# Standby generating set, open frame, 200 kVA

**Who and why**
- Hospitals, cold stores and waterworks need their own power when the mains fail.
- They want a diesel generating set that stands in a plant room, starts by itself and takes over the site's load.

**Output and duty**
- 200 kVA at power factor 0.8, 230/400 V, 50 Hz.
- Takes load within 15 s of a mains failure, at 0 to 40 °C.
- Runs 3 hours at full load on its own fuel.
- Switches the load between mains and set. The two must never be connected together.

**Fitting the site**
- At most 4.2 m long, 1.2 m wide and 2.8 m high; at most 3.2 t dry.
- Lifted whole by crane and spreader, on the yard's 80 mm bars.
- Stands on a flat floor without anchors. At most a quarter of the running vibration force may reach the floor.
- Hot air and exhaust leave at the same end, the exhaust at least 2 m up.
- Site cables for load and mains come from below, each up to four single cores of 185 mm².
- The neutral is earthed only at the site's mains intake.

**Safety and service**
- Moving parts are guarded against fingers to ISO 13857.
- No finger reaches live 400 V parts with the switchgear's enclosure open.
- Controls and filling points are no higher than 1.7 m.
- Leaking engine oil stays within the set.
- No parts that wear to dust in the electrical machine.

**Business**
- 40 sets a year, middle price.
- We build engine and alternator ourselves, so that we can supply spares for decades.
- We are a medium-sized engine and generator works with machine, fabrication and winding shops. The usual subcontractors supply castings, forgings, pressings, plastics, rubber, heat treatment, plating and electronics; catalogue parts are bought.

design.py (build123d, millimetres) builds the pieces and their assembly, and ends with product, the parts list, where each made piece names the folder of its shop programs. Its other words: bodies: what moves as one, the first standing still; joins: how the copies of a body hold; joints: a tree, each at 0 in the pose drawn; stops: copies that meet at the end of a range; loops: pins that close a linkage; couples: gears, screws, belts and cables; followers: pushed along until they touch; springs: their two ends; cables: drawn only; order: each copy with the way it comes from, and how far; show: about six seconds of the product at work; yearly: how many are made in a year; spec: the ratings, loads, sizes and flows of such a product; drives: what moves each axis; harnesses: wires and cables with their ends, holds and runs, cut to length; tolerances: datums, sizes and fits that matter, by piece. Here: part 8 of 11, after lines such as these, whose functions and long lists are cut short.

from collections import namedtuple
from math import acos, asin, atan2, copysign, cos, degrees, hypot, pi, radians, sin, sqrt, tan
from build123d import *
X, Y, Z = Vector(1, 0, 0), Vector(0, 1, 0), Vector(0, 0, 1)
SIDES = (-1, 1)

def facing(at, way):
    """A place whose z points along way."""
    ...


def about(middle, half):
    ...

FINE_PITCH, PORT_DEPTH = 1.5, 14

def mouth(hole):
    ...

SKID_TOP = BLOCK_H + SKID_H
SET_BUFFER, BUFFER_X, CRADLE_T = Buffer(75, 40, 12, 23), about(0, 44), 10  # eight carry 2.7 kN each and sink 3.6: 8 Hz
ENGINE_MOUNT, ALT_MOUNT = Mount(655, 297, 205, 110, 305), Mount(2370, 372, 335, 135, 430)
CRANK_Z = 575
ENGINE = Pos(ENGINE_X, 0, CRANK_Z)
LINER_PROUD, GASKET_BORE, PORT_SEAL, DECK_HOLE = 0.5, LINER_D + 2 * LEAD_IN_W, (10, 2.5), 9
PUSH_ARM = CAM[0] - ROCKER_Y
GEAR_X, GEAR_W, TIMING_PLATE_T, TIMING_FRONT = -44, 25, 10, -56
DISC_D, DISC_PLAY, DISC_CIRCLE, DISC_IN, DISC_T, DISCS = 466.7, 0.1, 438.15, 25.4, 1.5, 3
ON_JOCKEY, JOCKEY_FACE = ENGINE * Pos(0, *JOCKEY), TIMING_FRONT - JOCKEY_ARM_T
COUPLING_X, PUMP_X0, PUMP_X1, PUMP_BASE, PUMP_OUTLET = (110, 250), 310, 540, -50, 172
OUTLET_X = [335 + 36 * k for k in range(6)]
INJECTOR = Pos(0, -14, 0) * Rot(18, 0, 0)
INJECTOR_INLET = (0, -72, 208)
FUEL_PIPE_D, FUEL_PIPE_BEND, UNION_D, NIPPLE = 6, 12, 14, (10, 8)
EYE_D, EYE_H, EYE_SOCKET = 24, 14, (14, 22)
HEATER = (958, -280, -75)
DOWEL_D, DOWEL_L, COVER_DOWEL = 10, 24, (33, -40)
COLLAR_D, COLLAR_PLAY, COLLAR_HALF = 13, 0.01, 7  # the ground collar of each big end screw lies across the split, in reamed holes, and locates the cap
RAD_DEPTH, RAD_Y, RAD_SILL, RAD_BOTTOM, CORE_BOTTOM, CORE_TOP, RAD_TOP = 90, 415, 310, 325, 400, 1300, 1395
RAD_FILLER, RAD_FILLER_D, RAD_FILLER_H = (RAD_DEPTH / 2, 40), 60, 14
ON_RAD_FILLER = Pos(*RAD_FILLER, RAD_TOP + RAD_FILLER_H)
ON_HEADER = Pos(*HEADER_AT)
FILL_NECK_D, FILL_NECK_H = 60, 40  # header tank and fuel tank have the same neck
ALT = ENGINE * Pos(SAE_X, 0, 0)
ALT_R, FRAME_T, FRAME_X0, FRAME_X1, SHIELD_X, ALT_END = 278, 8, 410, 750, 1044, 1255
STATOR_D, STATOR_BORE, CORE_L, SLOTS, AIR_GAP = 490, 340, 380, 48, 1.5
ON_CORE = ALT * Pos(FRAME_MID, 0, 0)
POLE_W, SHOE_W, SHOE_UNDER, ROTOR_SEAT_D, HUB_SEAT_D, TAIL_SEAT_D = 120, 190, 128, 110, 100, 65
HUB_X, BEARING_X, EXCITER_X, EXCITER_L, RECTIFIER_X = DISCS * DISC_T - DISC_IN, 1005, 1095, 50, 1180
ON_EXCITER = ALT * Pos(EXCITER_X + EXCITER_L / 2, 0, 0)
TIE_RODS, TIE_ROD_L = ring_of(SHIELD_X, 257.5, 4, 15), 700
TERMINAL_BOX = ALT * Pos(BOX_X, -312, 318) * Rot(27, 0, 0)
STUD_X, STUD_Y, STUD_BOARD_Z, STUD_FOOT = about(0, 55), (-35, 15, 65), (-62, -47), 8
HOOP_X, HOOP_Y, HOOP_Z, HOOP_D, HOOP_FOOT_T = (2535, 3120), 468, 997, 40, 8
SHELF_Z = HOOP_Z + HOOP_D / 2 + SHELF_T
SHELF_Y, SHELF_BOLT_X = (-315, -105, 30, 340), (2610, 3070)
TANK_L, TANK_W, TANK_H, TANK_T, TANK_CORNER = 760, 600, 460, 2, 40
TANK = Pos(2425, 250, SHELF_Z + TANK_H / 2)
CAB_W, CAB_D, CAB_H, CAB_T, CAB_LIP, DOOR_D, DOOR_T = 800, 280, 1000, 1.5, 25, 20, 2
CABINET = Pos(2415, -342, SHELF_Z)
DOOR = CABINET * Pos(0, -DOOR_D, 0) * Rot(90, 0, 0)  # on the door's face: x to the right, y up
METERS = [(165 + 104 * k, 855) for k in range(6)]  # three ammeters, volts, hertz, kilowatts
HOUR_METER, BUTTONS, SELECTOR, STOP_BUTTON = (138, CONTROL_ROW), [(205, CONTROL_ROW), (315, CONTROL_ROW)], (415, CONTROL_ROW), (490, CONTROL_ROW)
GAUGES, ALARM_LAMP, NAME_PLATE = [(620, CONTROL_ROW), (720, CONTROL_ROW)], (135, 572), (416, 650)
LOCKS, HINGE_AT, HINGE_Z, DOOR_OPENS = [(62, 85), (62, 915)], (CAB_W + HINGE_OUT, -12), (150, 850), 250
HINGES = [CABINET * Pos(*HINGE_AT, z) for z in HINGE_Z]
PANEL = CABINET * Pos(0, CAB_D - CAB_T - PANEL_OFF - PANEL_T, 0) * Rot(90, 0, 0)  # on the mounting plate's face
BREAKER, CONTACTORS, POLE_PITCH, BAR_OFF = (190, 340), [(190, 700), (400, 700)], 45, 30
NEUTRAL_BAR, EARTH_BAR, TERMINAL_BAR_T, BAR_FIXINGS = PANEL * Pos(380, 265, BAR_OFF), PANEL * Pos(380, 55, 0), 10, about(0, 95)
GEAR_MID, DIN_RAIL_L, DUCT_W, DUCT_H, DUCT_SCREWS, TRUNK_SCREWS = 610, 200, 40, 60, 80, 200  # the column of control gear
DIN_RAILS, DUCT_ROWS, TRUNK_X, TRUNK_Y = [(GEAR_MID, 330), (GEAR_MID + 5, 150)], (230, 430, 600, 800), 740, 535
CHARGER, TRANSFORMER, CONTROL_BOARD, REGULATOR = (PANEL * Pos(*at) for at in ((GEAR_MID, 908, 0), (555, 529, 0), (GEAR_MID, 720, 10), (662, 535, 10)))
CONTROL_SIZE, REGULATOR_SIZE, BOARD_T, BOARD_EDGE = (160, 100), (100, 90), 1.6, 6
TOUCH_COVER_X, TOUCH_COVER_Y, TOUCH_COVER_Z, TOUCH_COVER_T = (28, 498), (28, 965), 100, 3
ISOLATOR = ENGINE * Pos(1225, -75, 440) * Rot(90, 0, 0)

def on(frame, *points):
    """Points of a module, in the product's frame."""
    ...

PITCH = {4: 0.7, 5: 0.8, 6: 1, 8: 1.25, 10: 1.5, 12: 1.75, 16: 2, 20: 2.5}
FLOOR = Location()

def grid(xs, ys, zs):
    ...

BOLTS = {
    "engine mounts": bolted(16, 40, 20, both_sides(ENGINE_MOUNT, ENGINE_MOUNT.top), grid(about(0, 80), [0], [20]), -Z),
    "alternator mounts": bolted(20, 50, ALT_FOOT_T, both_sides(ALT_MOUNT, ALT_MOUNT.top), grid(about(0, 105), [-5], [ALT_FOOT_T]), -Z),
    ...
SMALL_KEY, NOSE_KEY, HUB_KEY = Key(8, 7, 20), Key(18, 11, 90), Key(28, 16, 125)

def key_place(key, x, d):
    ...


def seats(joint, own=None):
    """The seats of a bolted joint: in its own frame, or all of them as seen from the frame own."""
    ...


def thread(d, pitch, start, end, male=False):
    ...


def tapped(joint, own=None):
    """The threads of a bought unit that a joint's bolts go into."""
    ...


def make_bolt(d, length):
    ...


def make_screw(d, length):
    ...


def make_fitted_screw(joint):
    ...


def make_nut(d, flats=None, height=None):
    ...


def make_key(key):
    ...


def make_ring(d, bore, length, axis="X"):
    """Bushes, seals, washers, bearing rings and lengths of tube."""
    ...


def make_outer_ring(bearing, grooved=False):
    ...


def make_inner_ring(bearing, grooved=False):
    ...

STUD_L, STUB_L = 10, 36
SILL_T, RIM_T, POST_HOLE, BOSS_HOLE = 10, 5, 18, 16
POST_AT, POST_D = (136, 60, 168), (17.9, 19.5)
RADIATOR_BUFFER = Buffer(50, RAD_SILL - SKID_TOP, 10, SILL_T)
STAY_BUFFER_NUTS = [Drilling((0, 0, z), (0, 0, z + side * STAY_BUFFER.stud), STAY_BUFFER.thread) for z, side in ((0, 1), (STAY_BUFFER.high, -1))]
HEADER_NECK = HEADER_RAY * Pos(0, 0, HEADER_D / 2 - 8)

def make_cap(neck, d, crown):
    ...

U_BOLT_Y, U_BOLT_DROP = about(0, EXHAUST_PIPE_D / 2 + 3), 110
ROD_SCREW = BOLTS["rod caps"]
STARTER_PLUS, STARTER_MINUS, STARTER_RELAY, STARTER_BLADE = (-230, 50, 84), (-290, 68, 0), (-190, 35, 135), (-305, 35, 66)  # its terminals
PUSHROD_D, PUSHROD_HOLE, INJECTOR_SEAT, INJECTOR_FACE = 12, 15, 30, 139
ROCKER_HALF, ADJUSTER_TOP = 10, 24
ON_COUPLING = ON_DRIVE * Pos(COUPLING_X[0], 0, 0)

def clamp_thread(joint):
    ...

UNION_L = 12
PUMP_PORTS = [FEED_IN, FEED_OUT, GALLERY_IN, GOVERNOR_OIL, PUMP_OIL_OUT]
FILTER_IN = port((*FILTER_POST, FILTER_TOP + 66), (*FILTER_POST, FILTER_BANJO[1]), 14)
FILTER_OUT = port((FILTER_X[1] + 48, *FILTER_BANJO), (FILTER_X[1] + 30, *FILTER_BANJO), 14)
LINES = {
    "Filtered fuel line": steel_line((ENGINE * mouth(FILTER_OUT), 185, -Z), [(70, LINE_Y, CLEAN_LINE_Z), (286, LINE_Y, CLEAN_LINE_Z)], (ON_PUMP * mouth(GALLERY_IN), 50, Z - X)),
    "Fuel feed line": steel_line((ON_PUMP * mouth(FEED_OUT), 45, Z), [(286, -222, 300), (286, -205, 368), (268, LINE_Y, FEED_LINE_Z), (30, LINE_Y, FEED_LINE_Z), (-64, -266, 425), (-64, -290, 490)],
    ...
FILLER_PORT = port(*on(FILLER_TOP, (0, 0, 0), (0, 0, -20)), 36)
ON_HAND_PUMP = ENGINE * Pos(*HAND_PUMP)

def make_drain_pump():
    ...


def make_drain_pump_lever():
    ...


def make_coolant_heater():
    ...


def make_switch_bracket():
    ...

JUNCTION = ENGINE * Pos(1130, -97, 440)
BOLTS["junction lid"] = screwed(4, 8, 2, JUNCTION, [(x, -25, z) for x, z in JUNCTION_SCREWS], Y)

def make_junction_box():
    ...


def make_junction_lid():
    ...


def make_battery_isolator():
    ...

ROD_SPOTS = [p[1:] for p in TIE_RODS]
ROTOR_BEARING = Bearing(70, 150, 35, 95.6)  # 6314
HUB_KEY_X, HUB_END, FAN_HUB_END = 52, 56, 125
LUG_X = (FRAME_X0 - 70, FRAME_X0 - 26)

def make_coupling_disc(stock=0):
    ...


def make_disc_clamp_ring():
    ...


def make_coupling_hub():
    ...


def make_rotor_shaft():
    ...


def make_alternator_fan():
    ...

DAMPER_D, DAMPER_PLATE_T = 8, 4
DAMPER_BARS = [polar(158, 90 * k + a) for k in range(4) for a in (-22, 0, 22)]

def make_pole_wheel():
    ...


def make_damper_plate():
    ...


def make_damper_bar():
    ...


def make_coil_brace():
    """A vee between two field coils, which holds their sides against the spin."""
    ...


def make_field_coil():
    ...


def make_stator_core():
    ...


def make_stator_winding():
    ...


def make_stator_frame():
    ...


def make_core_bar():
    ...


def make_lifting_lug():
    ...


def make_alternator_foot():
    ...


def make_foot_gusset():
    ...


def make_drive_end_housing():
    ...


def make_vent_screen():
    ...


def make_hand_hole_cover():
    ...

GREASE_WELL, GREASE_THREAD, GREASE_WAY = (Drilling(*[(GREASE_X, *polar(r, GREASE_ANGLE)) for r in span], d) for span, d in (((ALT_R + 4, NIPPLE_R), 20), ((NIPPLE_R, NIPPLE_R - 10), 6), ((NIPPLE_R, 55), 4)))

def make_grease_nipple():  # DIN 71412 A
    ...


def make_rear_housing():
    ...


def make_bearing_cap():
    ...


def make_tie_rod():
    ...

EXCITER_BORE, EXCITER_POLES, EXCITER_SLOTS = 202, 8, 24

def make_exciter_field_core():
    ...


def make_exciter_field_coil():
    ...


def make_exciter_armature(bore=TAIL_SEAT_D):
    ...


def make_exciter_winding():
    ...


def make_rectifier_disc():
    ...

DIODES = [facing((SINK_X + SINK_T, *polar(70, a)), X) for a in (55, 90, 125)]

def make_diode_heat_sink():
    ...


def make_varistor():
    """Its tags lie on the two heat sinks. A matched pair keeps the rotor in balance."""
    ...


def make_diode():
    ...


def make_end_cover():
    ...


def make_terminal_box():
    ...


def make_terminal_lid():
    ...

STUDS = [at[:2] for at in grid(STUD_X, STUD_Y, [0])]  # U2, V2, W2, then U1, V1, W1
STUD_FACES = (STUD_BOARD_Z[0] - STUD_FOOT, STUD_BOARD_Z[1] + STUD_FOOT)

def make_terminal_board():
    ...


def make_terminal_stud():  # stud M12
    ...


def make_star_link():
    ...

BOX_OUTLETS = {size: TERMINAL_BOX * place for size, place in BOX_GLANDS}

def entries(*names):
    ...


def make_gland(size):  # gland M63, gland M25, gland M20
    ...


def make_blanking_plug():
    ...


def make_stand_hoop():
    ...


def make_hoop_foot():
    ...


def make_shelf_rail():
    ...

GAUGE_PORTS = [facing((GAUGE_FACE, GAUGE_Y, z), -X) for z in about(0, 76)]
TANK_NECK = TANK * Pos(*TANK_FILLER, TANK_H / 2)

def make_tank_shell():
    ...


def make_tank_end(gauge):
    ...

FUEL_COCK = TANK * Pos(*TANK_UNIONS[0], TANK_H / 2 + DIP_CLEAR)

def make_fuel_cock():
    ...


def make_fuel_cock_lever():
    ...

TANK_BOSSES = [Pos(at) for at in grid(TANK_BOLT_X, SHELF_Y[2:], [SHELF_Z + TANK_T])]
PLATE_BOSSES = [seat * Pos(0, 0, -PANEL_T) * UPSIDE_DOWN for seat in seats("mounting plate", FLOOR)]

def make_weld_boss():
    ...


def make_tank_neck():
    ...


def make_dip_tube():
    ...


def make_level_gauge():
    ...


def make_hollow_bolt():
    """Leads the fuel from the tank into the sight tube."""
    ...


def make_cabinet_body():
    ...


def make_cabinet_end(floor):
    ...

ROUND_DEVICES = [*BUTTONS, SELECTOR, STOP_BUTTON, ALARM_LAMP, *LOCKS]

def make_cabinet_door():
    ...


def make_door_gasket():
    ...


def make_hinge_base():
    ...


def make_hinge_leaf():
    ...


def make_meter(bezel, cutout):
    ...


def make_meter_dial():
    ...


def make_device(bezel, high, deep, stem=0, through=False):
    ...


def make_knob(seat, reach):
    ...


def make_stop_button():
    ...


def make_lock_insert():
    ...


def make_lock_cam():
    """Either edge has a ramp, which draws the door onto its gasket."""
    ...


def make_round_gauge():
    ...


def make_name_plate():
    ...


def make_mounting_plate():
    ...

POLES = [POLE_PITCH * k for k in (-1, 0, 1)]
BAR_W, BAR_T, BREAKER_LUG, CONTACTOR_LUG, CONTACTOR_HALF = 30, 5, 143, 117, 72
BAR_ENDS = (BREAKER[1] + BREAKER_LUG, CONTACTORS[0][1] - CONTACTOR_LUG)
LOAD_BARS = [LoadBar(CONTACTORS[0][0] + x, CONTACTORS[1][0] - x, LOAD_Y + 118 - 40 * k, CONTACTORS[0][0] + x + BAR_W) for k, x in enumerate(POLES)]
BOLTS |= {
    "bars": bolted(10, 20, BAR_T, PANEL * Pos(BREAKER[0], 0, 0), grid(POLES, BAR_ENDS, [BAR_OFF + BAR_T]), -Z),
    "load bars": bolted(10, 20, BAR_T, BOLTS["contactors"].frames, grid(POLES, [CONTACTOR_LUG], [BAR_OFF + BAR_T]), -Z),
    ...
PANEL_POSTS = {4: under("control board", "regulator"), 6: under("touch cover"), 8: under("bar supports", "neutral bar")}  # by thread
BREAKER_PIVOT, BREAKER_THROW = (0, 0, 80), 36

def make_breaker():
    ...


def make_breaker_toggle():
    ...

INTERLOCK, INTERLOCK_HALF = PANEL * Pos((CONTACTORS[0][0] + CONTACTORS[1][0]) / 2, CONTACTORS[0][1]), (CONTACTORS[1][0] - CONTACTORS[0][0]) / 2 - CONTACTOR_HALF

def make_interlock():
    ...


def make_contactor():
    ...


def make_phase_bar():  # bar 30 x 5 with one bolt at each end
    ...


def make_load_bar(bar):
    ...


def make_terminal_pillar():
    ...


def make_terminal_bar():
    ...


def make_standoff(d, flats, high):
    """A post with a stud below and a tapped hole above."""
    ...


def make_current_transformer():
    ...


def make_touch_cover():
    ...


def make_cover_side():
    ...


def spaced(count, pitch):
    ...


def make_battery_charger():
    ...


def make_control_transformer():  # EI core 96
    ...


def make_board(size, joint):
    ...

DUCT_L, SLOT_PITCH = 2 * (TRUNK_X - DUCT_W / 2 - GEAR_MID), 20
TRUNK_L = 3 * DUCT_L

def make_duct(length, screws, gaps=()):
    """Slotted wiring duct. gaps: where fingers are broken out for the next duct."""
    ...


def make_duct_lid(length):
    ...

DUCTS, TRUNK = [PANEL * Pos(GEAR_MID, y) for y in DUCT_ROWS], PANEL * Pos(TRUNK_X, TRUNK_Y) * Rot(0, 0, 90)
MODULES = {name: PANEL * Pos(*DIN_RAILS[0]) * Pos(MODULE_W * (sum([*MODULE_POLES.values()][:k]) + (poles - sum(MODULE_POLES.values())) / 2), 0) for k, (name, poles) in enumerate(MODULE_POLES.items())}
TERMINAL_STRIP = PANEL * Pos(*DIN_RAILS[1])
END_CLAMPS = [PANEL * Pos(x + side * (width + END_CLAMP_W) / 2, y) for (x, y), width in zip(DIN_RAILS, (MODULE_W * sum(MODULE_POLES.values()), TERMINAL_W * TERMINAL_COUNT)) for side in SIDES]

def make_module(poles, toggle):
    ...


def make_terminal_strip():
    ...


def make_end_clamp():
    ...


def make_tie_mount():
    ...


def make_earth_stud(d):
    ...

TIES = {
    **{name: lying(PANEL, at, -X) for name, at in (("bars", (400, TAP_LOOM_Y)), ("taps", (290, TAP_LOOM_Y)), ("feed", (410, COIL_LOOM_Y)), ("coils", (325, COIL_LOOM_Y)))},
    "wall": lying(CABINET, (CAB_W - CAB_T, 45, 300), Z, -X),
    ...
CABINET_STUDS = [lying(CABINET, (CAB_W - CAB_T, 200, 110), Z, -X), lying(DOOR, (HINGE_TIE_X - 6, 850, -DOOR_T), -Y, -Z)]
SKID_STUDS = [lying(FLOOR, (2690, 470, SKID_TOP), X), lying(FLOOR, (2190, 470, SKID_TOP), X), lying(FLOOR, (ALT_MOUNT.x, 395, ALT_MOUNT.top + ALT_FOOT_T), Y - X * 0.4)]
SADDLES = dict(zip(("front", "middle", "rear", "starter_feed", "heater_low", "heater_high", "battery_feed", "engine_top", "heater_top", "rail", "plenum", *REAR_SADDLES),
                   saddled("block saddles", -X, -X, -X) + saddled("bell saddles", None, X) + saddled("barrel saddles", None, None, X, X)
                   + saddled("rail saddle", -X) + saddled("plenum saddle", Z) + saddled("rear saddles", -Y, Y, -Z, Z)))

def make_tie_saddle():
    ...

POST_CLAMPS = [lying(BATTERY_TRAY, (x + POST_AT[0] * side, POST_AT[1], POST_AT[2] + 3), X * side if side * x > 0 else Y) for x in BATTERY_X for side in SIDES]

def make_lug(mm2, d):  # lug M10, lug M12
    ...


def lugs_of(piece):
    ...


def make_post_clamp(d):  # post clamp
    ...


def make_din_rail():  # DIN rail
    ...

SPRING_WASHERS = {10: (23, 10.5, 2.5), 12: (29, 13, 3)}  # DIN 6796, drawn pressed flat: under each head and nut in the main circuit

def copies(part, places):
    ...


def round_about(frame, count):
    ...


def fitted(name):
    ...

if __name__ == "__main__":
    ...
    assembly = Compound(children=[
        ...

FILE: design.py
        ON_HAND_PUMP * make_drain_pump(),  # Drain pump-1
        ON_HAND_PUMP * make_drain_pump_lever(),  # Drain pump lever-1
        ENGINE * Pos(*HEATER) * make_coolant_heater(),  # Coolant heater-1
        ENGINE * make_switch_bracket(),  # Switch bracket-1
        JUNCTION * make_junction_box(),  # Junction box-1
        JUNCTION * make_junction_lid(),  # Junction lid-1
        *copies(make_coupling_disc(), [ALT * Pos(k * DISC_T - DISC_IN, 0, 0) for k in range(DISCS)]),  # Coupling disc
        ALT * make_disc_clamp_ring(),  # Disc clamp ring-1
        ALT * make_coupling_hub(),  # Coupling hub-1
        ALT * key_place(HUB_KEY, HUB_KEY_X, HUB_SEAT_D) * make_key(HUB_KEY),  # Hub key-1
        ALT * make_rotor_shaft(),  # Rotor shaft-1
        ALT * make_alternator_fan(),  # Alternator fan-1
        ON_CORE * make_pole_wheel(),  # Pole wheel-1
        *copies(make_field_coil(), round_about(ON_CORE, 4)),  # Field coil
        *copies(make_damper_plate(), [ON_CORE * Pos(x, 0, 0) for x in (-CORE_L / 2 - DAMPER_PLATE_T, CORE_L / 2)]),  # Damper plate
        *copies(make_damper_bar(), [ON_CORE * Pos(-CORE_L / 2 - 2 * DAMPER_PLATE_T, *at) for at in DAMPER_BARS]),  # Damper bar
        *copies(make_coil_brace(), BOLTS["coil braces"].frames),  # Coil brace
        ON_CORE * make_stator_core(),  # Stator core-1
        ON_CORE * make_stator_winding(),  # Stator winding-1
        ALT * make_stator_frame(),  # Stator frame-1
        *copies(make_core_bar(), round_about(ON_CORE, 6)),  # Core bar
        *copies(make_lifting_lug(), [ALT * Pos(x, 0, 0) for x in (FRAME_X0 + 10, FRAME_X1 - 10)]),  # Lifting lug
        *copies(make_alternator_foot(), BOLTS["alternator mounts"].frames),  # Alternator foot
        *copies(make_foot_gusset(), [Pos(ALT_MOUNT.x, 0, CRANK_Z) * Rot(0, 0, turn) * Pos(x, 0, 0) for turn in (0, 180) for x in about(0, ALT_MOUNT.length / 2 - 10)]),  # Foot gusset

        ALT * make_drive_end_housing(),  # Drive end housing-1
        *copies(make_vent_screen(), BOLTS["vent screens"].frames),  # Vent screen
        ALT * make_hand_hole_cover(),  # Hand hole cover-1
        ALT * make_rear_housing(),  # Rear housing-1
        *copies(make_tie_rod(), [ALT * facing(at, X) * Pos(0, 0, 14) for at in TIE_RODS]),  # Tie rod
        ALT * facing((BEARING_X, 0, 0), X) * make_outer_ring(ROTOR_BEARING),  # Bearing outer ring-1
        ALT * facing((BEARING_X, 0, 0), X) * make_inner_ring(ROTOR_BEARING),  # Bearing inner ring-1
        ALT * make_bearing_cap(),  # Bearing cap-1
        ALT * mouth(GREASE_WAY) * make_grease_nipple(),  # Grease nipple-1
        ON_EXCITER * make_exciter_field_core(),  # Exciter field core-1
        *copies(make_exciter_field_coil(), round_about(ON_EXCITER, EXCITER_POLES)),  # Exciter field coil
        ON_EXCITER * make_exciter_armature(),  # Exciter armature-1
        ON_EXCITER * make_exciter_winding(),  # Exciter winding-1
        ALT * make_rectifier_disc(),  # Rectifier disc-1
        *copies(make_diode_heat_sink(), BOLTS["heat sinks"].frames),  # Diode heat sink
        *copies(make_diode(), [BOLTS["heat sinks"].frames[0] * seat for seat in DIODES]),  # Diode
        *copies(make_diode(), [BOLTS["heat sinks"].frames[1] * seat for seat in DIODES]),  # Reverse diode
        *copies(make_varistor(), BOLTS["heat sinks"].frames),  # Varistor
        ALT * make_end_cover(),  # End cover-1
        TERMINAL_BOX * make_terminal_box(),  # Terminal box-1
        TERMINAL_BOX * make_terminal_lid(),  # Terminal lid-1
        TERMINAL_BOX * make_terminal_board(),  # Terminal board-1
        *copies(make_terminal_stud(), [TERMINAL_BOX * Pos(*at) for at in STUDS]),  # Terminal stud
        TERMINAL_BOX * Pos(STUD_X[0], 0, STUD_FACES[1]) * make_star_link(),  # Star link-1
        *copies(make_gland(63), [BOX_OUTLETS[63], *entries("main")]),  # Gland M63
        *copies(make_gland(25), entries("earth", "engine")),  # Gland M25
        *copies(make_gland(20), [BOX_OUTLETS[20], *entries("field", "heater")]),  # Gland M20
        *copies(make_blanking_plug(), entries("mains", "load")),  # Blanking plug
        *copies(make_nut(63, 70, 7), [gland * Pos(0, 0, -CAB_T - 7) for gland in entries("main", "mains", "load")]),  # Gland nut M63
        *copies(make_nut(25, 30, 4), [gland * Pos(0, 0, -CAB_T - 4) for gland in entries("earth", "engine")]),  # Gland nut M25
        *copies(make_nut(20, 24, 4), [gland * Pos(0, 0, -CAB_T - 4) for gland in entries("field", "heater")]),  # Gland nut M20
        *copies(make_stand_hoop(), [Pos(x, 0, SKID_TOP + HOOP_FOOT_T) for x in HOOP_X]),  # Stand hoop
        *copies(make_shelf_rail(), [Pos(0, y, SHELF_Z) for y in SHELF_Y]),  # Shelf rail
        *copies(make_hoop_foot(), [Pos(at) for at in grid(HOOP_X, about(0, HOOP_Y), [SKID_TOP])]),  # Hoop foot
        TANK * make_tank_shell(),  # Tank shell-1
        TANK * make_tank_end(True),  # Tank front-1
        TANK * Pos(TANK_L, 0, 0) * Rot(0, 0, 180) * make_tank_end(False),  # Tank back-1
        *copies(make_weld_boss(), TANK_BOSSES + PLATE_BOSSES),  # Weld boss
        *copies(make_tank_neck(), [TANK_NECK, ON_HEADER * HEADER_NECK]),  # Tank neck
        TANK_NECK * Pos(0, 0, FILL_NECK_H) * make_cap(FILL_NECK_D, 90, 10),  # Tank cap-1
        FUEL_COCK * Pos(0, 0, -TANK_H) * make_dip_tube(),  # Dip tube-1
        FUEL_COCK * make_fuel_cock(),  # Fuel cock-1
        FUEL_COCK * make_fuel_cock_lever(),  # Fuel cock lever-1
        TANK * make_level_gauge(),  # Level gauge-1
        *copies(make_hollow_bolt(), [TANK * port for port in GAUGE_PORTS]),  # Hollow bolt
        CABINET * make_cabinet_body(),  # Cabinet body-1
        CABINET * make_cabinet_end(True),  # Cabinet floor-1
        CABINET * Pos(CAB_W, 0, CAB_H) * Rot(0, 180, 0) * make_cabinet_end(False),  # Cabinet roof-1
        DOOR * make_cabinet_door(),  # Cabinet door-1
        DOOR * make_door_gasket(),  # Door gasket-1
        *copies(make_hinge_base(), HINGES),  # Hinge base
        *copies(make_hinge_leaf(), HINGES),  # Hinge leaf
        *copies(make_meter(96, 92), [DOOR * Pos(*at) for at in METERS]),  # Panel meter
        DOOR * Pos(*HOUR_METER) * make_meter(48, 45),  # Hour meter-1
        *copies(make_meter_dial(), [DOOR * Pos(*at, 4) for at in METERS]),  # Meter dial
        *copies(make_device(30, 14, 45), [DOOR * Pos(*at) for at in BUTTONS]),  # Push button
        DOOR * Pos(*ALARM_LAMP) * make_device(28, 10, 45),  # Alarm lamp-1
        DOOR * Pos(*SELECTOR) * make_device(44, 8, 50, 10),  # Selector-1
        DOOR * Pos(*STOP_BUTTON) * make_device(42, 22, 50, 10),  # Stop switch-1
        *copies(make_device(40, 5, 18, 12, True), [DOOR * Pos(*at) for at in LOCKS]),  # Lock housing
        ISOLATOR * make_battery_isolator(),  # Battery isolator-1
        *copies(make_nut(22, 27, 5), [*[DOOR * Pos(*at, -DOOR_T - 5) for at in ROUND_DEVICES], ISOLATOR]),  # Device nut
        DOOR * Pos(*SELECTOR) * make_knob(8, 17),  # Selector knob-1
        ISOLATOR * Rot(0, 0, 90) * make_knob(16, 28),  # Isolator key-1
        DOOR * Pos(*STOP_BUTTON) * make_stop_button(),  # Stop button-1
        *copies(make_lock_insert(), BOLTS["lock cams"].frames),  # Lock insert
        *copies(make_lock_cam(), BOLTS["lock cams"].frames),  # Lock cam
        *copies(make_round_gauge(), [DOOR * Pos(*at) for at in GAUGES]),  # Round gauge
        *copies(make_nut(52, 60, 8), [DOOR * Pos(*at, -DOOR_T - 8) for at in GAUGES]),  # Gauge nut
        DOOR * Pos(*NAME_PLATE) * make_name_plate(),  # Name plate-1
        PANEL * make_mounting_plate(),  # Mounting plate-1
        PANEL * Pos(*BREAKER) * make_breaker(),  # Breaker-1
        PANEL * Pos(*BREAKER) * Pos(*BREAKER_PIVOT) * Rot(BREAKER_THROW / 2, 0, 0) * make_breaker_toggle(),  # Breaker toggle-1
        *copies(make_contactor(), BOLTS["contactors"].frames),  # Contactor
        INTERLOCK * make_interlock(),  # Changeover interlock-1
        *copies(make_phase_bar(), [PANEL * Pos(BREAKER[0] + x, BAR_ENDS[0], BAR_OFF) for x in POLES]),  # Phase bar
        PANEL * Pos(0, 0, BAR_OFF) * make_load_bar(LOAD_BARS[0]),  # Outer load bar-1
        PANEL * Pos(0, 0, BAR_OFF) * make_load_bar(LOAD_BARS[1]),  # Middle load bar-1
        PANEL * Pos(0, 0, BAR_OFF) * make_load_bar(LOAD_BARS[2]),  # Inner load bar-1
        *copies(make_terminal_bar(), [NEUTRAL_BAR, EARTH_BAR]),  # Terminal bar
        *copies(make_standoff(8, 27, BAR_OFF), [PANEL * Pos(*at) for at in PANEL_POSTS[8]]),  # Bar insulator
        *copies(make_standoff(6, 13, TOUCH_COVER_Z), [PANEL * Pos(*at) for at in PANEL_POSTS[6]]),  # Cover post
        *copies(make_standoff(4, 7, 10), [PANEL * Pos(*at) for at in PANEL_POSTS[4]]),  # Board post
        PANEL * make_touch_cover(),  # Touch cover-1
        PANEL * make_cover_side(),  # Touch cover side-1
        *copies(make_terminal_pillar(), [PANEL * Pos(bar.tap, bar.top, BAR_OFF + BAR_T) for bar in LOAD_BARS]),  # Terminal pillar
        *copies(make_current_transformer(), BOLTS["transformer clamps"].frames),  # Current transformer
        CHARGER * make_battery_charger(),  # Battery charger-1
        TRANSFORMER * make_control_transformer(),  # Excitation transformer-1
        CONTROL_BOARD * make_board(CONTROL_SIZE, "control board"),  # Control board-1
        REGULATOR * make_board(REGULATOR_SIZE, "regulator"),  # Regulator board-1
        MODULES["sensing"] * make_module(3, True),  # Sensing breaker-1
        *copies(make_module(1, True), [MODULES["control"], MODULES["mains"]]),  # Control breaker
        MODULES["monitor"] * make_module(2, False),  # Mains monitor-1
        MODULES["changeover"] * make_module(2, False),  # Changeover relay-1
        TERMINAL_STRIP * make_terminal_strip(),  # Terminal strip-1
        *copies(make_end_clamp(), END_CLAMPS),  # End clamp
        *copies(make_duct(DUCT_L, DUCT_SCREWS), DUCTS),  # Wiring duct
        *copies(make_duct_lid(DUCT_L), DUCTS + [TRUNK * Pos(x, 0) for x in spaced(3, DUCT_L)]),  # Duct lid
        TRUNK * make_duct(TRUNK_L, TRUNK_SCREWS, [y - TRUNK_Y for y in DUCT_ROWS]),  # Trunk duct-1
        *copies(make_tie_mount(), TIES.values()),  # Tie mount
        *copies(make_earth_stud(10), SKID_STUDS + CABINET_STUDS),  # Earth stud M10
        *copies(make_tie_saddle(), SADDLES.values()),  # Tie saddle
        *copies(make_lug(120, 12), lugs_of("Lug 120 M12")),  # Lug 120 M12
        *copies(make_lug(185, 12), lugs_of("Lug 185 M12")),  # Lug 185 M12
        *copies(make_lug(185, 10), lugs_of("Lug 185 M10")),  # Lug 185 M10
        *copies(make_lug(70, 10), lugs_of("Lug 70 M10")),  # Lug 70 M10
        *copies(make_post_clamp(POST_D[0]), POST_CLAMPS[::2]),  # Minus clamp
        *copies(make_post_clamp(POST_D[1]), POST_CLAMPS[1::2]),  # Plus clamp
        *copies(make_din_rail(), BOLTS["rails"].frames),  # DIN rail
        *copies(make_bolt(6, 10), fitted("Bolt M6x10")),  # Bolt M6x10
        *copies(make_bolt(6, 25), fitted("Bolt M6x25")),  # Bolt M6x25
        *copies(make_bolt(8, 16), fitted("Bolt M8x16")),  # Bolt M8x16
        *copies(make_bolt(8, 20), fitted("Bolt M8x20")),  # Bolt M8x20
        *copies(make_bolt(8, 25), fitted("Bolt M8x25")),  # Bolt M8x25
        *copies(make_bolt(8, 55), fitted("Bolt M8x55")),  # Bolt M8x55
        *copies(make_bolt(8, 65), fitted("Bolt M8x65")),  # Bolt M8x65
        *copies(make_bolt(8, 110), fitted("Bolt M8x110")),  # Bolt M8x110
        *copies(make_bolt(10, 20), fitted("Bolt M10x20")),  # Bolt M10x20
        *copies(make_bolt(10, 30), fitted("Bolt M10x30")),  # Bolt M10x30
        *copies(make_bolt(10, 50), fitted("Bolt M10x50")),  # Bolt M10x50
        *copies(make_bolt(10, 110), fitted("Bolt M10x110")),  # Bolt M10x110
        *copies(make_bolt(12, 25), fitted("Bolt M12x25")),  # Bolt M12x25
        *copies(make_bolt(12, 35), fitted("Bolt M12x35")),  # Bolt M12x35
        *copies(make_bolt(16, 40), fitted("Bolt M16x40")),  # Bolt M16x40
        *copies(make_bolt(16, 60), fitted("Bolt M16x60")),  # Bolt M16x60
        *copies(make_bolt(20, 50), fitted("Bolt M20x50")),  # Bolt M20x50
        *copies(make_screw(4, 8), fitted("Screw M4x8")),  # Screw M4x8
        *copies(make_screw(5, 8), fitted("Screw M5x8")),  # Screw M5x8
        *copies(make_screw(6, 16), fitted("Screw M6x16")),  # Screw M6x16
        *copies(make_fitted_screw(ROD_SCREW), fitted("Fitted screw M12x60")),  # Fitted screw M12x60
        *copies(make_screw(16, 90), fitted("Screw M16x90")),  # Screw M16x90
        *copies(make_screw(16, 180), fitted("Screw M16x180")),  # Screw M16x180
        *copies(make_nut(6), fitted("Nut M6")),  # Nut M6
        *copies(make_nut(10), fitted("Nut M10")),  # Nut M10
        *copies(make_nut(12), fitted("Nut M12")),  # Nut M12
        *copies(make_ring(*SPRING_WASHERS[10], "Z"), fitted("Conical washer M10")),  # Conical washer M10
        *copies(make_ring(*SPRING_WASHERS[12], "Z"), fitted("Conical washer M12")),  # Conical washer M12
        *copies(make_nut(16), fitted("Nut M16")),  # Nut M16
    ])


# ---- Product
STEEL, SHEET, IRON, ALLOY = "mild steel S235", "steel DC01", "cast iron GJL-300", "aluminium A356"
GEAR_STEEL, LAMINATION, WINDING = "case-hardening steel 16MnCr5", "electrical steel M400-50A", "copper winding"
PRESSURE_TUBE = "structural steel S355"
GREEN, DARK_GREEN, SKID_GREEN = "#4f9e96 paint", "#2f6e6a paint", "#6c9a8c paint"
RUST, MANIFOLD_RUST, ORANGE = "#74483c paint", "#86645e paint", "#c8683a paint"
OILED, VARNISHED, TINNED = "cast iron", "electrical steel", "tin"
BLACK_PAINT, BLACK, RUBBER, ZINC, BRIGHT, BARE = "black paint", "black plastic", "black rubber", "zinc steel", "steel", "blackened steel"
RADIATOR = "radiator matrix 800 x 900 x 70 with tanks, brass tubes and copper fins, 120 kW"
STARTER_UNIT = "starter motor 24 V 5400 W with engaging solenoid and relay, pinion 12 teeth module 3"
OIL_PUMP_UNIT = "rotor oil pump cartridge, 60 l/min at 1500 rpm, with relief valve 4.5 bar and drive gear"
DIPSTICK_UNIT = "oil dipstick with guide tube, M16x1.5"
WATER_PUMP_UNIT = "centrifugal coolant pump 250 l/min with fan bearing"
THERMOSTAT_UNIT = "wax thermostat 63 with return spring, opens 8 mm from 82 to 95 C"
DYNAMO_UNIT = "charging alternator 28 V 45 A"
JOCKEY_UNIT = "tension pulley 100, two grooves SPA, on sealed bearings, stub M16"
INJECTION_UNIT = "in-line injection pump, 6 elements, with feed pump and flyweight governor 1500 rpm"
COUPLING_UNIT = "steel disc coupling 84 x 140 with slotted timing flange, slit clamping hubs with keyed bores 30"
SOLENOID_UNIT = "two-winding stop solenoid actuator 24 V with timer relay, hold 12 W, pull 21 A for 0.5 s, 15 mm, 60 N"
FILTER_UNIT = "twin spin-on fuel filter with head"
TURBO_UNIT = "turbocharger, twin entry, for 200 kW"
COOLER_UNIT = "oil cooler module with two spin-on filters"
HAND_PUMP_UNIT = "semi-rotary hand pump, size 0"
COCK_UNIT = "angle fuel cock DN 8 with friction gland, cutting ring for 12 mm tube and hose tail"
LOCK_UNIT = "quarter-turn cabinet lock, double bit"
SELECTOR_UNIT = "selector switch 22 mm, hand - off - auto, with detents"
STOP_UNIT = "emergency stop switch 22 mm, latching, 2 NC"
ISOLATOR_UNIT = "battery isolator switch 24 V 250 A, with detents"
LIGHT_GREY = "#d4d6d2 plastic"
BREAKER_UNIT = "moulded-case circuit breaker 3-pole 400 A 36 kA with voltage taps"


def made(material, finish, **more):
    return {"material": material, "finish": finish, **more}


def bought(name, finish, material, grams, **more):
    return {"bought": name, "finish": finish, "material": material, "grams": grams, **more}


def port_threads(*holes):
    return [thread(hole.thread, FINE_PITCH, *on(mouth(hole), (0, 0, 0), (0, 0, -PORT_DEPTH))) for hole in holes]


def fitting(name, size, grams, material=STEEL):
    return bought(name, ZINC, material, grams, threads=[thread(size, FINE_PITCH, (0, 0, 0), (0, 0, -STUD_L), True)])


def jointing():
    return made("aramid paper", "#5a6a58 plastic")


def hose(name, grams, finish=GREEN, material="rubber EPDM"):
    return bought(name, finish, material, grams, flexible=True)


def clip(name, grams):
    return bought(name, ZINC, "spring steel", grams, flexible=True)


PIECES = {
    "Floor block": made("oak", "#8f8672 paint"),
    "Skid side": made(STEEL, SKID_GREEN),
    "Skid end": made(STEEL, SKID_GREEN),
    "Skid cap": made(STEEL, SKID_GREEN),
    "Drip tray": made(STEEL, "#33291f paint"),
    "Bearer": made(STEEL, "#33291f paint"),
    "Engine pedestal": made(STEEL, SKID_GREEN),
    "Alternator pedestal": made(STEEL, SKID_GREEN),
    "Engine seat": made(STEEL, SKID_GREEN),
    "Alternator seat": made(STEEL, SKID_GREEN),
    "Engine cradle": made(STEEL, SKID_GREEN),
    "Alternator cradle": made(STEEL, SKID_GREEN),
    "Set buffer": bought("bonded rubber-metal vibration mount type A, 75 x 40, steel studs M12, 750 N/mm, 4 kN", RUBBER, "rubber NR", 420,
                         threads=[thread(SET_BUFFER.thread, PITCH[SET_BUFFER.thread], (0, 0, z), (0, 0, z + way * SET_BUFFER.stud), True) for z, way in zip((0, SET_BUFFER.high), SIDES)]),
    "Guard post": made(STEEL, GREEN),
    "Guard bar": made(STEEL, GREEN),
    "Battery tray": made(STEEL, "black paint"),
    "Battery post": made(STEEL, "black paint"),
    "Battery": bought("lead-acid starter battery 12 V 110 Ah, 353 x 175 x 190", BLACK, "PP", 25000),
    "Battery clamp": made(STEEL, "black paint"),
    "Radiator core": bought(RADIATOR, "#4a4946 paint", "copper", 42000),
    "Radiator top tank": bought(RADIATOR, SKID_GREEN, "brass C260", 5500, threads=[t for t in tapped("radiator sides", FLOOR) if t["from"][2] > CORE_TOP] + tapped("header tank")
                                + [thread(RAD_FILLER_D, 2, *on(ON_RAD_FILLER, (0, 0, -12), (0, 0, 0)), True)]),
    "Radiator bottom tank": bought(RADIATOR, DARK_GREEN, "brass C260", 5000, threads=[t for t in tapped("radiator sides", FLOOR) if t["from"][2] < CORE_TOP]),
    "Radiator side": made(STEEL, GREEN),
    "Radiator sill": made(STEEL, GREEN),
    "Radiator gusset": made(STEEL, GREEN),
    "Radiator pad": bought("bonded rubber-metal vibration mount type B, 50 x 20, steel stud and nut M10", RUBBER, "rubber NR", 130,
                           threads=[thread(RADIATOR_BUFFER.thread, PITCH[RADIATOR_BUFFER.thread], (0, 0, z), (0, 0, z + length), bool(z)) for z, length in ((0, SILL_T + 2), (RADIATOR_BUFFER.high, SILL_T))]),
    "Stay lug": made(STEEL, GREEN),
    "Radiator stay": made(STEEL, DARK_GREEN),
    "Stay buffer": bought("bonded rubber-metal vibration mount type C, 25 x 30, 45 Shore A, steel nut M6 in each end", RUBBER, "rubber NR", 30,
                          threads=[thread(hole.d, PITCH[hole.d], hole.start, hole.end) for hole in STAY_BUFFER_NUTS]),
    "Fan shroud": made("ABS", GREEN),
    "Washer M6": {"bought": "ISO7089 M6"},
    "Fan cowl": made(SHEET, GREEN),
    "Cowl band": made(STEEL, GREEN),
    "Cowl rim": made(STEEL, GREEN),
    "Near fan guard": made(SHEET, BLACK_PAINT),
    "Far fan guard": made(SHEET, BLACK_PAINT),
    "Near belt guard": made(SHEET, BLACK_PAINT),
    "Far belt guard": made(SHEET, BLACK_PAINT),
    "Header shell": made(SHEET, GREEN),
    "Header end": made(SHEET, GREEN),
    "Plug socket": made(STEEL, GREEN),
    "Screw plug": bought("screw plug DIN 910 M16x1.5", ZINC, STEEL, 35, threads=[thread(16, 1.5, (0, 0, 0), (0, 0, -10), True)]),
    "Header outlet": made(STEEL, GREEN),
    "Vent elbow": bought("weld-in hose elbow 10 x 1.5", GREEN, STEEL, 16),
    "Pressure cap": bought("coolant pressure cap 0.7 bar, M60x2", ZINC, STEEL, 130, threads=[thread(FILL_NECK_D, 2, (0, 0, -12), (0, 0, 0))]),
    "Header foot": made(STEEL, GREEN),
    "Header saddle": made(STEEL, GREEN),
    "Header brace": made(STEEL, DARK_GREEN),
    "Top hose": hose("coolant hose 50 mm, moulded, upper", 450),
    "Fill hose": hose("coolant hose 22 mm, elbow", 90),
    "Heater hose": hose("coolant hose 22 mm x 90", 40, RUST),
    "Return hose": hose("coolant hose 22 mm x 480", 200),
    "Drain hose": hose("oil hose 22 mm x 520", 220, DARK_GREEN, "rubber NBR"),
    "Charge hose": hose("charge air hose 76 mm x 70", 90, RUBBER, "silicone"),
    "Bottom hose": hose("coolant hose 50 mm, moulded, lower, with 22 mm branch", 800, DARK_GREEN),
    "Hose clip 58": clip("worm drive hose clip 50-70", 25),
    "Hose clip 30": clip("worm drive hose clip 20-32", 15),
    "Hose clip 84": clip("worm drive hose clip 70-90", 30),
    "Heater pipe": made(STEEL, GREEN),
    "Exhaust elbow": made("cast steel", RUST),
    "Exhaust flex": bought("corrugated exhaust hose DN 100 with weld ends", RUST, "stainless steel 304", 3200),
    "Exhaust flange": made(STEEL, RUST),
    "Exhaust gasket": bought("graphite flange gasket DN 100 PN 6", "dark grey paint", "graphite", 60),
    "Silencer elbow": bought("weld elbow EN 10253 114.3 x 3.6, 90 degrees, 3D", RUST, STEEL, 2400),
    "Silencer shell": made(SHEET, "#96694a paint"),
    "Silencer end": made(STEEL, RUST),
    "Silencer wool": bought("basalt wool pipe shell 114 x 60", "grey paint", "basalt needle felt", 3600),
    "Silencer core": made(SHEET, RUST),
    "Tail pipe": made(STEEL, RUST),
    "Tail sleeve": made(SHEET, "#b08850 paint"),
    "Stand leg": made(STEEL, ORANGE),
    "Stand bar": made(STEEL, ORANGE),
    "U-bolt": bought("U-bolt M6 for 114.3 pipe", RUST, STEEL, 90, threads=[thread(6, 1, (0, y, 30 - U_BOLT_DROP), (0, y, -U_BOLT_DROP), True) for y in U_BOLT_Y]),
    "Exhaust strut": made(STEEL, ORANGE),
    "Cylinder block": made(IRON, DARK_GREEN),
    "Cylinder liner": made(IRON, BRIGHT),
    "Liner seal": {"bought": "ORING 141x3", "material": "rubber FKM"},
    "Core plug": bought("core plug DIN 443 64", ZINC, SHEET, 42),
    "Head plug": bought("core plug DIN 443 30", GREEN, SHEET, 12),
    "Gallery plug M22": fitting("socket pipe plug DIN 906 M22x1.5", 22, 26),
    "Hose stub": fitting("hose stub M22x1.5 for 19 mm hose", 22, 70),
    "Oil sender": fitting("oil pressure sender 0-10 bar with warning contact 1.5 bar, 24 V, earth return, M14x1.5", 14, 150),
    "Dowel": {"bought": f"ISO2338 {DOWEL_D}x{DOWEL_L}"},
    "Fitted screw M12x60": bought("big end screw M12x60, class 12.9, with ground fitting collar 13", BARE, "alloy steel 42CrMo4", 74,
                                  threads=[thread(ROD_SCREW.d, PITCH[ROD_SCREW.d], (0, 0, -ROD_SCREW.grip - COLLAR_HALF), (0, 0, -ROD_SCREW.length), True)]),
    "Cam bush": bought("camshaft bush 60 x 64 x 30, steel-backed bronze", "bronze", "phosphor bronze", 100),
    "Lifting eye": made(STEEL, DARK_GREEN),
    "Main cap": made("ductile iron", OILED),
    "Crankcase bridge": made(STEEL, BARE),
    "Plate gasket": jointing(),
    "Housing gasket": jointing(),
    "Pickup gasket": jointing(),
    "Main shell": bought("main bearing shell 100 x 106 x 31, grooved, steel-backed lead bronze", "bronze", "phosphor bronze", 150),
    "Thrust shell": bought("flanged main bearing shell 100 x 106 x 35.8, grooved, steel-backed lead bronze", "bronze", "phosphor bronze", 220),
    "Lower main shell": bought("main bearing shell 100 x 106 x 31, plain, steel-backed lead bronze", "bronze", "phosphor bronze", 160),
    "Rod shell": bought("big end bearing shell 80 x 85 x 52, grooved, steel-backed lead bronze", "bronze", "phosphor bronze", 135),
    "Crankshaft": made("alloy steel 42CrMo4", BRIGHT),
    "Crank key": bought("parallel key DIN 6885 A 18x11x90", BRIGHT, "steel C45", 135),
    "Connecting rod": made("alloy steel 42CrMo4", BRIGHT),
    "Rod cap": made("alloy steel 42CrMo4", BRIGHT),
    "Small end bush": bought("bronze bush 50 x 55 x 46, with oil groove and spray hole", "bronze", "phosphor bronze", 165),
    "Piston": made("aluminium 2618", "aluminium"),  # piston alloy AlCu2Mg1.5Ni in T61; crown and top ring groove are hard anodised
    "Piston pin": made("case-hardening steel 16MnCr5", BRIGHT),
    "Pin circlip": clip("circlip DIN 472 50x2", 7),
    "Piston ring": bought("piston ring 130.2 x 2.4, split", BARE, "spring steel", 37, flexible=True),
    "Oil ring": bought("oil control piston ring 130.2 x 2.4, slotted, split", BARE, "spring steel", 30, flexible=True),
    "Sump": made(ALLOY, DARK_GREEN),
    "Sump gasket": jointing(),
    "Pickup pipe": made(STEEL, BARE),
    "Pickup flange": made(STEEL, BARE),
    "Pickup stay": made(STEEL, BARE),
    "Oil strainer": bought("oil suction strainer 116 with weld socket 25", BARE, SHEET, 280),
    "Dipstick tube": fitting(DIPSTICK_UNIT, 16, 160),
    "Dipstick": bought(DIPSTICK_UNIT, BRIGHT, STEEL, 80),
    "Engine foot": made("ductile iron", GREEN),
    "Flywheel housing": made(IRON, GREEN),
    "Rear seal": bought("radial shaft seal 130 x 160 x 12", RUBBER, "rubber FKM", 120),
    "Flywheel": made(IRON, OILED),
    "Ring gear": made("steel C45", BRIGHT),
    "Starter": bought(STARTER_UNIT, BLACK_PAINT, STEEL, 17400, threads=[thread(10, PITCH[10], at, Vector(at) + way * 18, True) for at, way in ((STARTER_PLUS, -X), (STARTER_MINUS, Y))]),
    "Starter shaft": bought(STARTER_UNIT, BRIGHT, STEEL, 200),
    "Starter pinion": bought(STARTER_UNIT, BRIGHT, STEEL, 130),
    "Cylinder head": made(IRON, DARK_GREEN),
    "Head gasket": made(SHEET, BARE),
    "Port seal": {"bought": f"ORING {PORT_SEAL[0]}x{PORT_SEAL[1]}", "material": "rubber FKM"},
    "Push rod seal": made("rubber NBR", RUBBER),
    "Valve seat": made("tool steel D2", BRIGHT),
    "Inlet valve": made("stainless steel 420", BRIGHT),
    "Exhaust valve": made("nickel alloy 625", BRIGHT),
    "Valve guide": made("cast iron", BARE),
    "Spring retainer": made("steel C45", BRIGHT),
    "Valve collet": bought("valve collet half for an 11 mm stem", BRIGHT, "steel C45", 5),
    "Valve spring": made("spring steel", BARE),
    "Valve spring open": made("spring steel", BARE),
    "Tappet": made("case-hardening steel 16MnCr5", BRIGHT),
    "Push rod": made("alloy steel 42CrMo4", BRIGHT),
    "Rocker": made("steel C45", BARE, threads=[thread(10, PITCH[10], (0, PUSH_ARM, ADJUSTER_TOP), (0, PUSH_ARM, 8))]),
    "Adjusting screw": bought("valve adjusting screw M10x40 with ball end, hardened to 58 HRC", BRIGHT, "steel C45", 22, threads=[thread(10, 1.5, (0, 0, 35), (0, 0, 0), True)]),
    "Rocker bush": bought("wrapped bronze bush 22 x 25 x 20", "bronze", "phosphor bronze", 19),
    "Shaft plug": {"bought": "ISO4026 M8x8"},
    "Rocker shaft": made("steel C45", BRIGHT),
    "Rocker circlip": clip("circlip DIN 471 22x1.2", 2),
    "Rocker pedestal": made("cast iron GJL-300", OILED),
    "Rocker cover": made(ALLOY, DARK_GREEN),
    "Cover gasket": made("rubber NBR", RUBBER),
    "Camshaft": made("nitriding steel 31CrMoV9", BRIGHT),
    "Timing plate": made(STEEL, GREEN),
    "Timing cover": made(ALLOY, GREEN),
    "Timing gasket": jointing(),
    "Front seal": bought("radial shaft seal 80 x 100 x 7", RUBBER, "rubber FKM", 40),
    "Crank gear": made(GEAR_STEEL, BRIGHT),
    "Cam gear": made(GEAR_STEEL, BRIGHT),
    "Gear washer": made(STEEL, BARE),
    "Small key": bought("parallel key DIN 6885 A 8x7x20", BRIGHT, "steel C45", 8),
    "Idler gear": made(GEAR_STEEL, BRIGHT),
    "Idler bush": bought("bronze bush 50 x 56 x 32", "bronze", "phosphor bronze", 140),
    "Idler stub": made(GEAR_STEEL, BRIGHT),
    "Oil pump": bought(OIL_PUMP_UNIT, BARE, "cast iron", 1100),
    "Oil pump gear": bought(OIL_PUMP_UNIT, BRIGHT, STEEL, 1000),
    "Crank pulley": made("cast iron", DARK_GREEN),
    "Pulley washer": made(STEEL, BARE),
    "Damper": bought("viscous torsional vibration damper 280 x 26", DARK_GREEN, STEEL, 10500, threads=tapped("damper")),
    "Fan belt": bought("V-belt SPA 1357", RUBBER, "rubber CR", 150),
    "Dynamo belt": bought("V-belt SPA 1132", RUBBER, "rubber CR", 130),
    "Water pump": bought(WATER_PUMP_UNIT, DARK_GREEN, "cast iron", 5500),
    "Pump gasket": jointing(),
    "Water pump shaft": bought(WATER_PUMP_UNIT, BRIGHT, "stainless steel 420", 1500, threads=tapped("fan")),
    "Fan pulley": made("cast iron", BLACK_PAINT),
    "Fan": bought("pusher fan 620, 8 steel blades", BLACK_PAINT, SHEET, 4800),
    "Jockey arm": made(STEEL, DARK_GREEN),
    "Jockey stub": bought(JOCKEY_UNIT, ZINC, STEEL, 650, threads=[thread(16, PITCH[16], (JOCKEY_FACE, 0, 0), (TIMING_FRONT - 1, 0, 0), True)]),
    "Jockey pulley": bought(JOCKEY_UNIT, BLACK_PAINT, "cast iron", 1300),
    "Dynamo bracket": made(STEEL, DARK_GREEN),
    "Dynamo": bought(DYNAMO_UNIT, "aluminium", ALLOY, 4800, threads=tapped("dynamo ears")),
    "Dynamo pulley": bought(DYNAMO_UNIT, BRIGHT, STEEL, 770),
    "Pump drive housing": made("cast iron", DARK_GREEN),
    "Pump drive shaft": made("steel C45", BRIGHT),
    "Drive bearing outer ring": {"bought": "BEARING 6007"},
    "Drive bearing inner ring": {"bought": "BEARING 6007"},
    "Drive seal": bought("radial shaft seal 35 x 52 x 7", RUBBER, "rubber FKM", 14),
    "Timing flange": bought(COUPLING_UNIT, BARE, "steel C45", 690, threads=clamp_thread("drive clamp") + [thread(8, PITCH[8], *on(seat, (0, 0, -8), (0, 0, -18))) for seat in seats("pump timing", ON_COUPLING)]),
    "Pump coupling": bought(COUPLING_UNIT, BARE, "steel C45", 1540, threads=clamp_thread("pump clamp")),
    "Coupling guard": made(SHEET, DARK_GREEN),
    "Injection pump": bought(INJECTION_UNIT, DARK_GREEN, ALLOY, 19000, threads=[thread(UNION_D, 1.5, (x, 0, PUMP_OUTLET), (x, 0, PUMP_OUTLET - UNION_L), True) for x in OUTLET_X] + port_threads(*PUMP_PORTS)),
    "Injection pump shaft": bought(INJECTION_UNIT, BRIGHT, STEEL, 2200),
    "Stop solenoid": bought(SOLENOID_UNIT, GREEN, STEEL, 600),
    "Stop plunger": bought(SOLENOID_UNIT, ZINC, STEEL, 48),

    "Injector": bought("injector with five-hole nozzle, 260 bar, gland nut M20x1.5", BARE, STEEL, 520, threads=[thread(20, 1.5, *on(INJECTOR, (0, 0, INJECTOR_FACE + 5), (0, 0, INJECTOR_FACE - 11)), True), thread(UNION_D, 1.5, INJECTOR_INLET, Vector(INJECTOR_INLET) - Z * UNION_L, True)]),
    "Injection pipe A": made(PRESSURE_TUBE, GREEN),
    "Injection pipe B": made(PRESSURE_TUBE, GREEN),
    "Injection pipe C": made(PRESSURE_TUBE, GREEN),
    "Injection pipe D": made(PRESSURE_TUBE, GREEN),
    "Injection pipe E": made(PRESSURE_TUBE, GREEN),
    "Injection pipe F": made(PRESSURE_TUBE, GREEN),
    "Pipe nipple": made(STEEL, BRIGHT),
    **{name: made(STEEL, GREEN) for name in LINES},
    "Banjo eye": bought("brazing banjo eye DIN 7642 for 8 mm tube, with two copper sealing rings", GREEN, STEEL, 26),
    "Banjo bolt": bought("hollow screw DIN 7643 M14x1.5", GREEN, STEEL, 35, threads=[thread(UNION_D, FINE_PITCH, (0, 0, 2 - EYE_H), (0, 0, -EYE_H - STUD_L), True)]),
    "Line clamp": bought("saddle clamp for two 8 mm tubes", GREEN, "PA6", 4),
    "Union nut": bought("union nut M14x1.5 for 6 mm injection pipe", ZINC, STEEL, 22, threads=[thread(UNION_D, 1.5, (0, 0, -10), (0, 0, 0))]),
    "Pipe clip": bought("pipe clip DIN 3016 for 6 mm, silicone-lined, band 12", ZINC, STEEL, 6),
    "Twin clamp": bought("half of a twin clamp for 6 mm injection pipes, 15 centres", "aluminium", "aluminium 6061-T6", 5),
    "Filter head": bought(FILTER_UNIT, GREEN, ALLOY, 1100, threads=port_threads(FILTER_IN, FILTER_OUT)),
    "Fuel filter": bought(FILTER_UNIT, "white paint", SHEET, 550),
    "Front manifold": made("ductile iron", MANIFOLD_RUST),
    "Rear manifold": made("ductile iron", MANIFOLD_RUST),
    "Centre manifold": made("ductile iron", MANIFOLD_RUST),
    "Port gasket": made("stainless steel 304", BRIGHT),
    "Turbo gasket": made("stainless steel 304", BRIGHT),
    "Turbine housing": bought(TURBO_UNIT, MANIFOLD_RUST, "ductile iron", 10500, threads=tapped("exhaust elbow")),
    "Compressor housing": bought(TURBO_UNIT, "#9cc4bc paint", ALLOY, 3400),
    "Turbo rotor": bought(TURBO_UNIT, BRIGHT, STEEL, 900),
    "Inlet manifold": made(ALLOY, DARK_GREEN),
    "Inlet gasket": jointing(),
    "Charge pipe": made(ALLOY, GREEN),
    "Charge gasket": jointing(),
    "Air duct": made(ALLOY, GREEN),
    "Duct reducer": hose("offset rubber reducer 150 to 110", 320, "#4c4c46 paint"),
    "Cleaner sleeve": hose("rubber sleeve 150 x 56", 130, RUBBER),
    "Hose clip 158": clip("worm drive hose clip 150-170", 45),
    "Hose clip 118": clip("worm drive hose clip 110-130", 40),
    "Air cleaner": bought("dry air cleaner 240 x 400 with paper element and mounting bands", DARK_GREEN, SHEET, 7500),
    "Breather separator": bought("crankcase breather oil separator 110 x 215 with bracket, outlet pipe and oil drain with check valve", GREEN, SHEET, 1900),
    "Water rail": made(ALLOY, GREEN),
    "Thermostat housing": made(ALLOY, DARK_GREEN),
    "Rail seal": {"bought": "ORING 18x2", "material": "rubber FKM"},
    "Coolant sender": fitting("coolant temperature sender 40-120 C with warning contact 98 C, 24 V, earth return, M14x1.5", 14, 50, "brass C360"),
    "Thermostat": bought(THERMOSTAT_UNIT, BRIGHT, "stainless steel 304", 70),
    "Thermostat valve": bought(THERMOSTAT_UNIT, "brass", "brass C260", 60),
    "Thermostat gasket": jointing(),
    "Thermostat cover": made(ALLOY, DARK_GREEN),
    "Oil cooler": bought(COOLER_UNIT, DARK_GREEN, ALLOY, 11400),
    "Oil filler": made(ALLOY, GREEN),
    "Oval gasket": jointing(),
    "Oil cap": fitting("oil filler cap M36x1.5", FILLER_PORT.thread, 140, SHEET) | {"finish": "#9cc4bc paint"},
    "Drain pump": bought(HAND_PUMP_UNIT, GREEN, "cast iron", 4200),
    "Drain pump lever": bought(HAND_PUMP_UNIT, "#d8dcd0 paint", STEEL, 350),
    "Coolant heater": bought("engine coolant heater 230 V 1500 W with thermostat and thermal cut-out", "#7a5c54 paint", ALLOY, 3200),
    "Switch bracket": made(STEEL, DARK_GREEN),
    "Junction box": bought("engine junction box 125 x 80 x 57, die-cast, IP65, with two glands, 10 terminals and a fuse 10 A", GREEN, ALLOY, 480,
                           threads=tapped("junction box", JUNCTION) + tapped("junction lid")),
    "Junction lid": bought("lid 125 x 80 for the junction box, with gasket", GREEN, ALLOY, 140),
    "Coupling disc": made("spring steel", BARE),
    "Disc clamp ring": made(STEEL, BARE),
    "Coupling hub": made("steel C45", BARE),
    "Hub key": bought("parallel key DIN 6885 A 28x16x125", BRIGHT, "steel C45", 420),
    "Rotor shaft": made("steel C45", BRIGHT),
    "Alternator fan": made(ALLOY, "aluminium"),
    "Pole wheel": made(LAMINATION, VARNISHED),
    "Field coil": made(WINDING, "#9a3a24 paint"),
    "Damper plate": made("copper ETP", "copper"),
    "Damper bar": made("copper ETP", "copper"),
    "Coil brace": made("G10 laminate", "#7a5a30 plastic"),
    "Stator core": made(LAMINATION, VARNISHED),
    "Stator winding": made(WINDING, "copper"),
    "Stator frame": made(STEEL, GREEN),
    "Core bar": made(STEEL, BRIGHT),
    "Lifting lug": made(STEEL, GREEN),
    "Alternator foot": made(STEEL, SKID_GREEN),
    "Foot gusset": made(STEEL, GREEN),
    "Drive end housing": made(IRON, GREEN, threads=[thread(12, PITCH[12], (LUG_X[1], *at), (LUG_X[0], *at)) for at in ROD_SPOTS] + tapped("vent screens", ALT) + tapped("hand hole")),
    "Vent screen": made(SHEET, GREEN),
    "Hand hole cover": made(SHEET, GREEN),
    "Rear housing": made(IRON, GREEN),
    "Tie rod": {"bought": f"ROD M12x{TIE_ROD_L}"},
    "Bearing outer ring": {"bought": "BEARING 6314"},
    "Bearing inner ring": {"bought": "BEARING 6314"},
    "Bearing cap": made(STEEL, BARE),
    "Grease nipple": bought("grease nipple DIN 71412 A M6", ZINC, STEEL, 3, threads=[thread(6, PITCH[6], (0, 0, 0), (0, 0, -5), True)]),
    "Exciter field core": made(LAMINATION, VARNISHED),
    "Exciter field coil": made(WINDING, "copper"),
    "Exciter armature": made(LAMINATION, VARNISHED),
    "Exciter winding": made(WINDING, "copper"),
    "Rectifier disc": made("G10 laminate", "#7a5a30 plastic"),
    "Diode heat sink": made("aluminium 6061-T6", "aluminium"),
    "Diode": bought("stud diode DO-5, 40 A 1200 V, M6, cathode on the stud", ZINC, "copper", 17, threads=[thread(6, 1, (0, 0, 0), (0, 0, -7.5), True)]),  # on the plus plate
    "Reverse diode": bought("stud diode DO-5, 40 A 1200 V, M6, anode on the stud", ZINC, "copper", 17, threads=[thread(6, 1, (0, 0, 0), (0, 0, -7.5), True)]),  # on the minus plate
    "Varistor": bought("surge varistor 420 V for rotating rectifiers, with two bolt-on tags M5", BLACK, "copper", 14),
    "End cover": made(SHEET, GREEN),
    "Terminal box": made(ALLOY, GREEN),
    "Terminal lid": made(ALLOY, GREEN),
    "Terminal board": made("G10 laminate", "#7a5a30 plastic"),
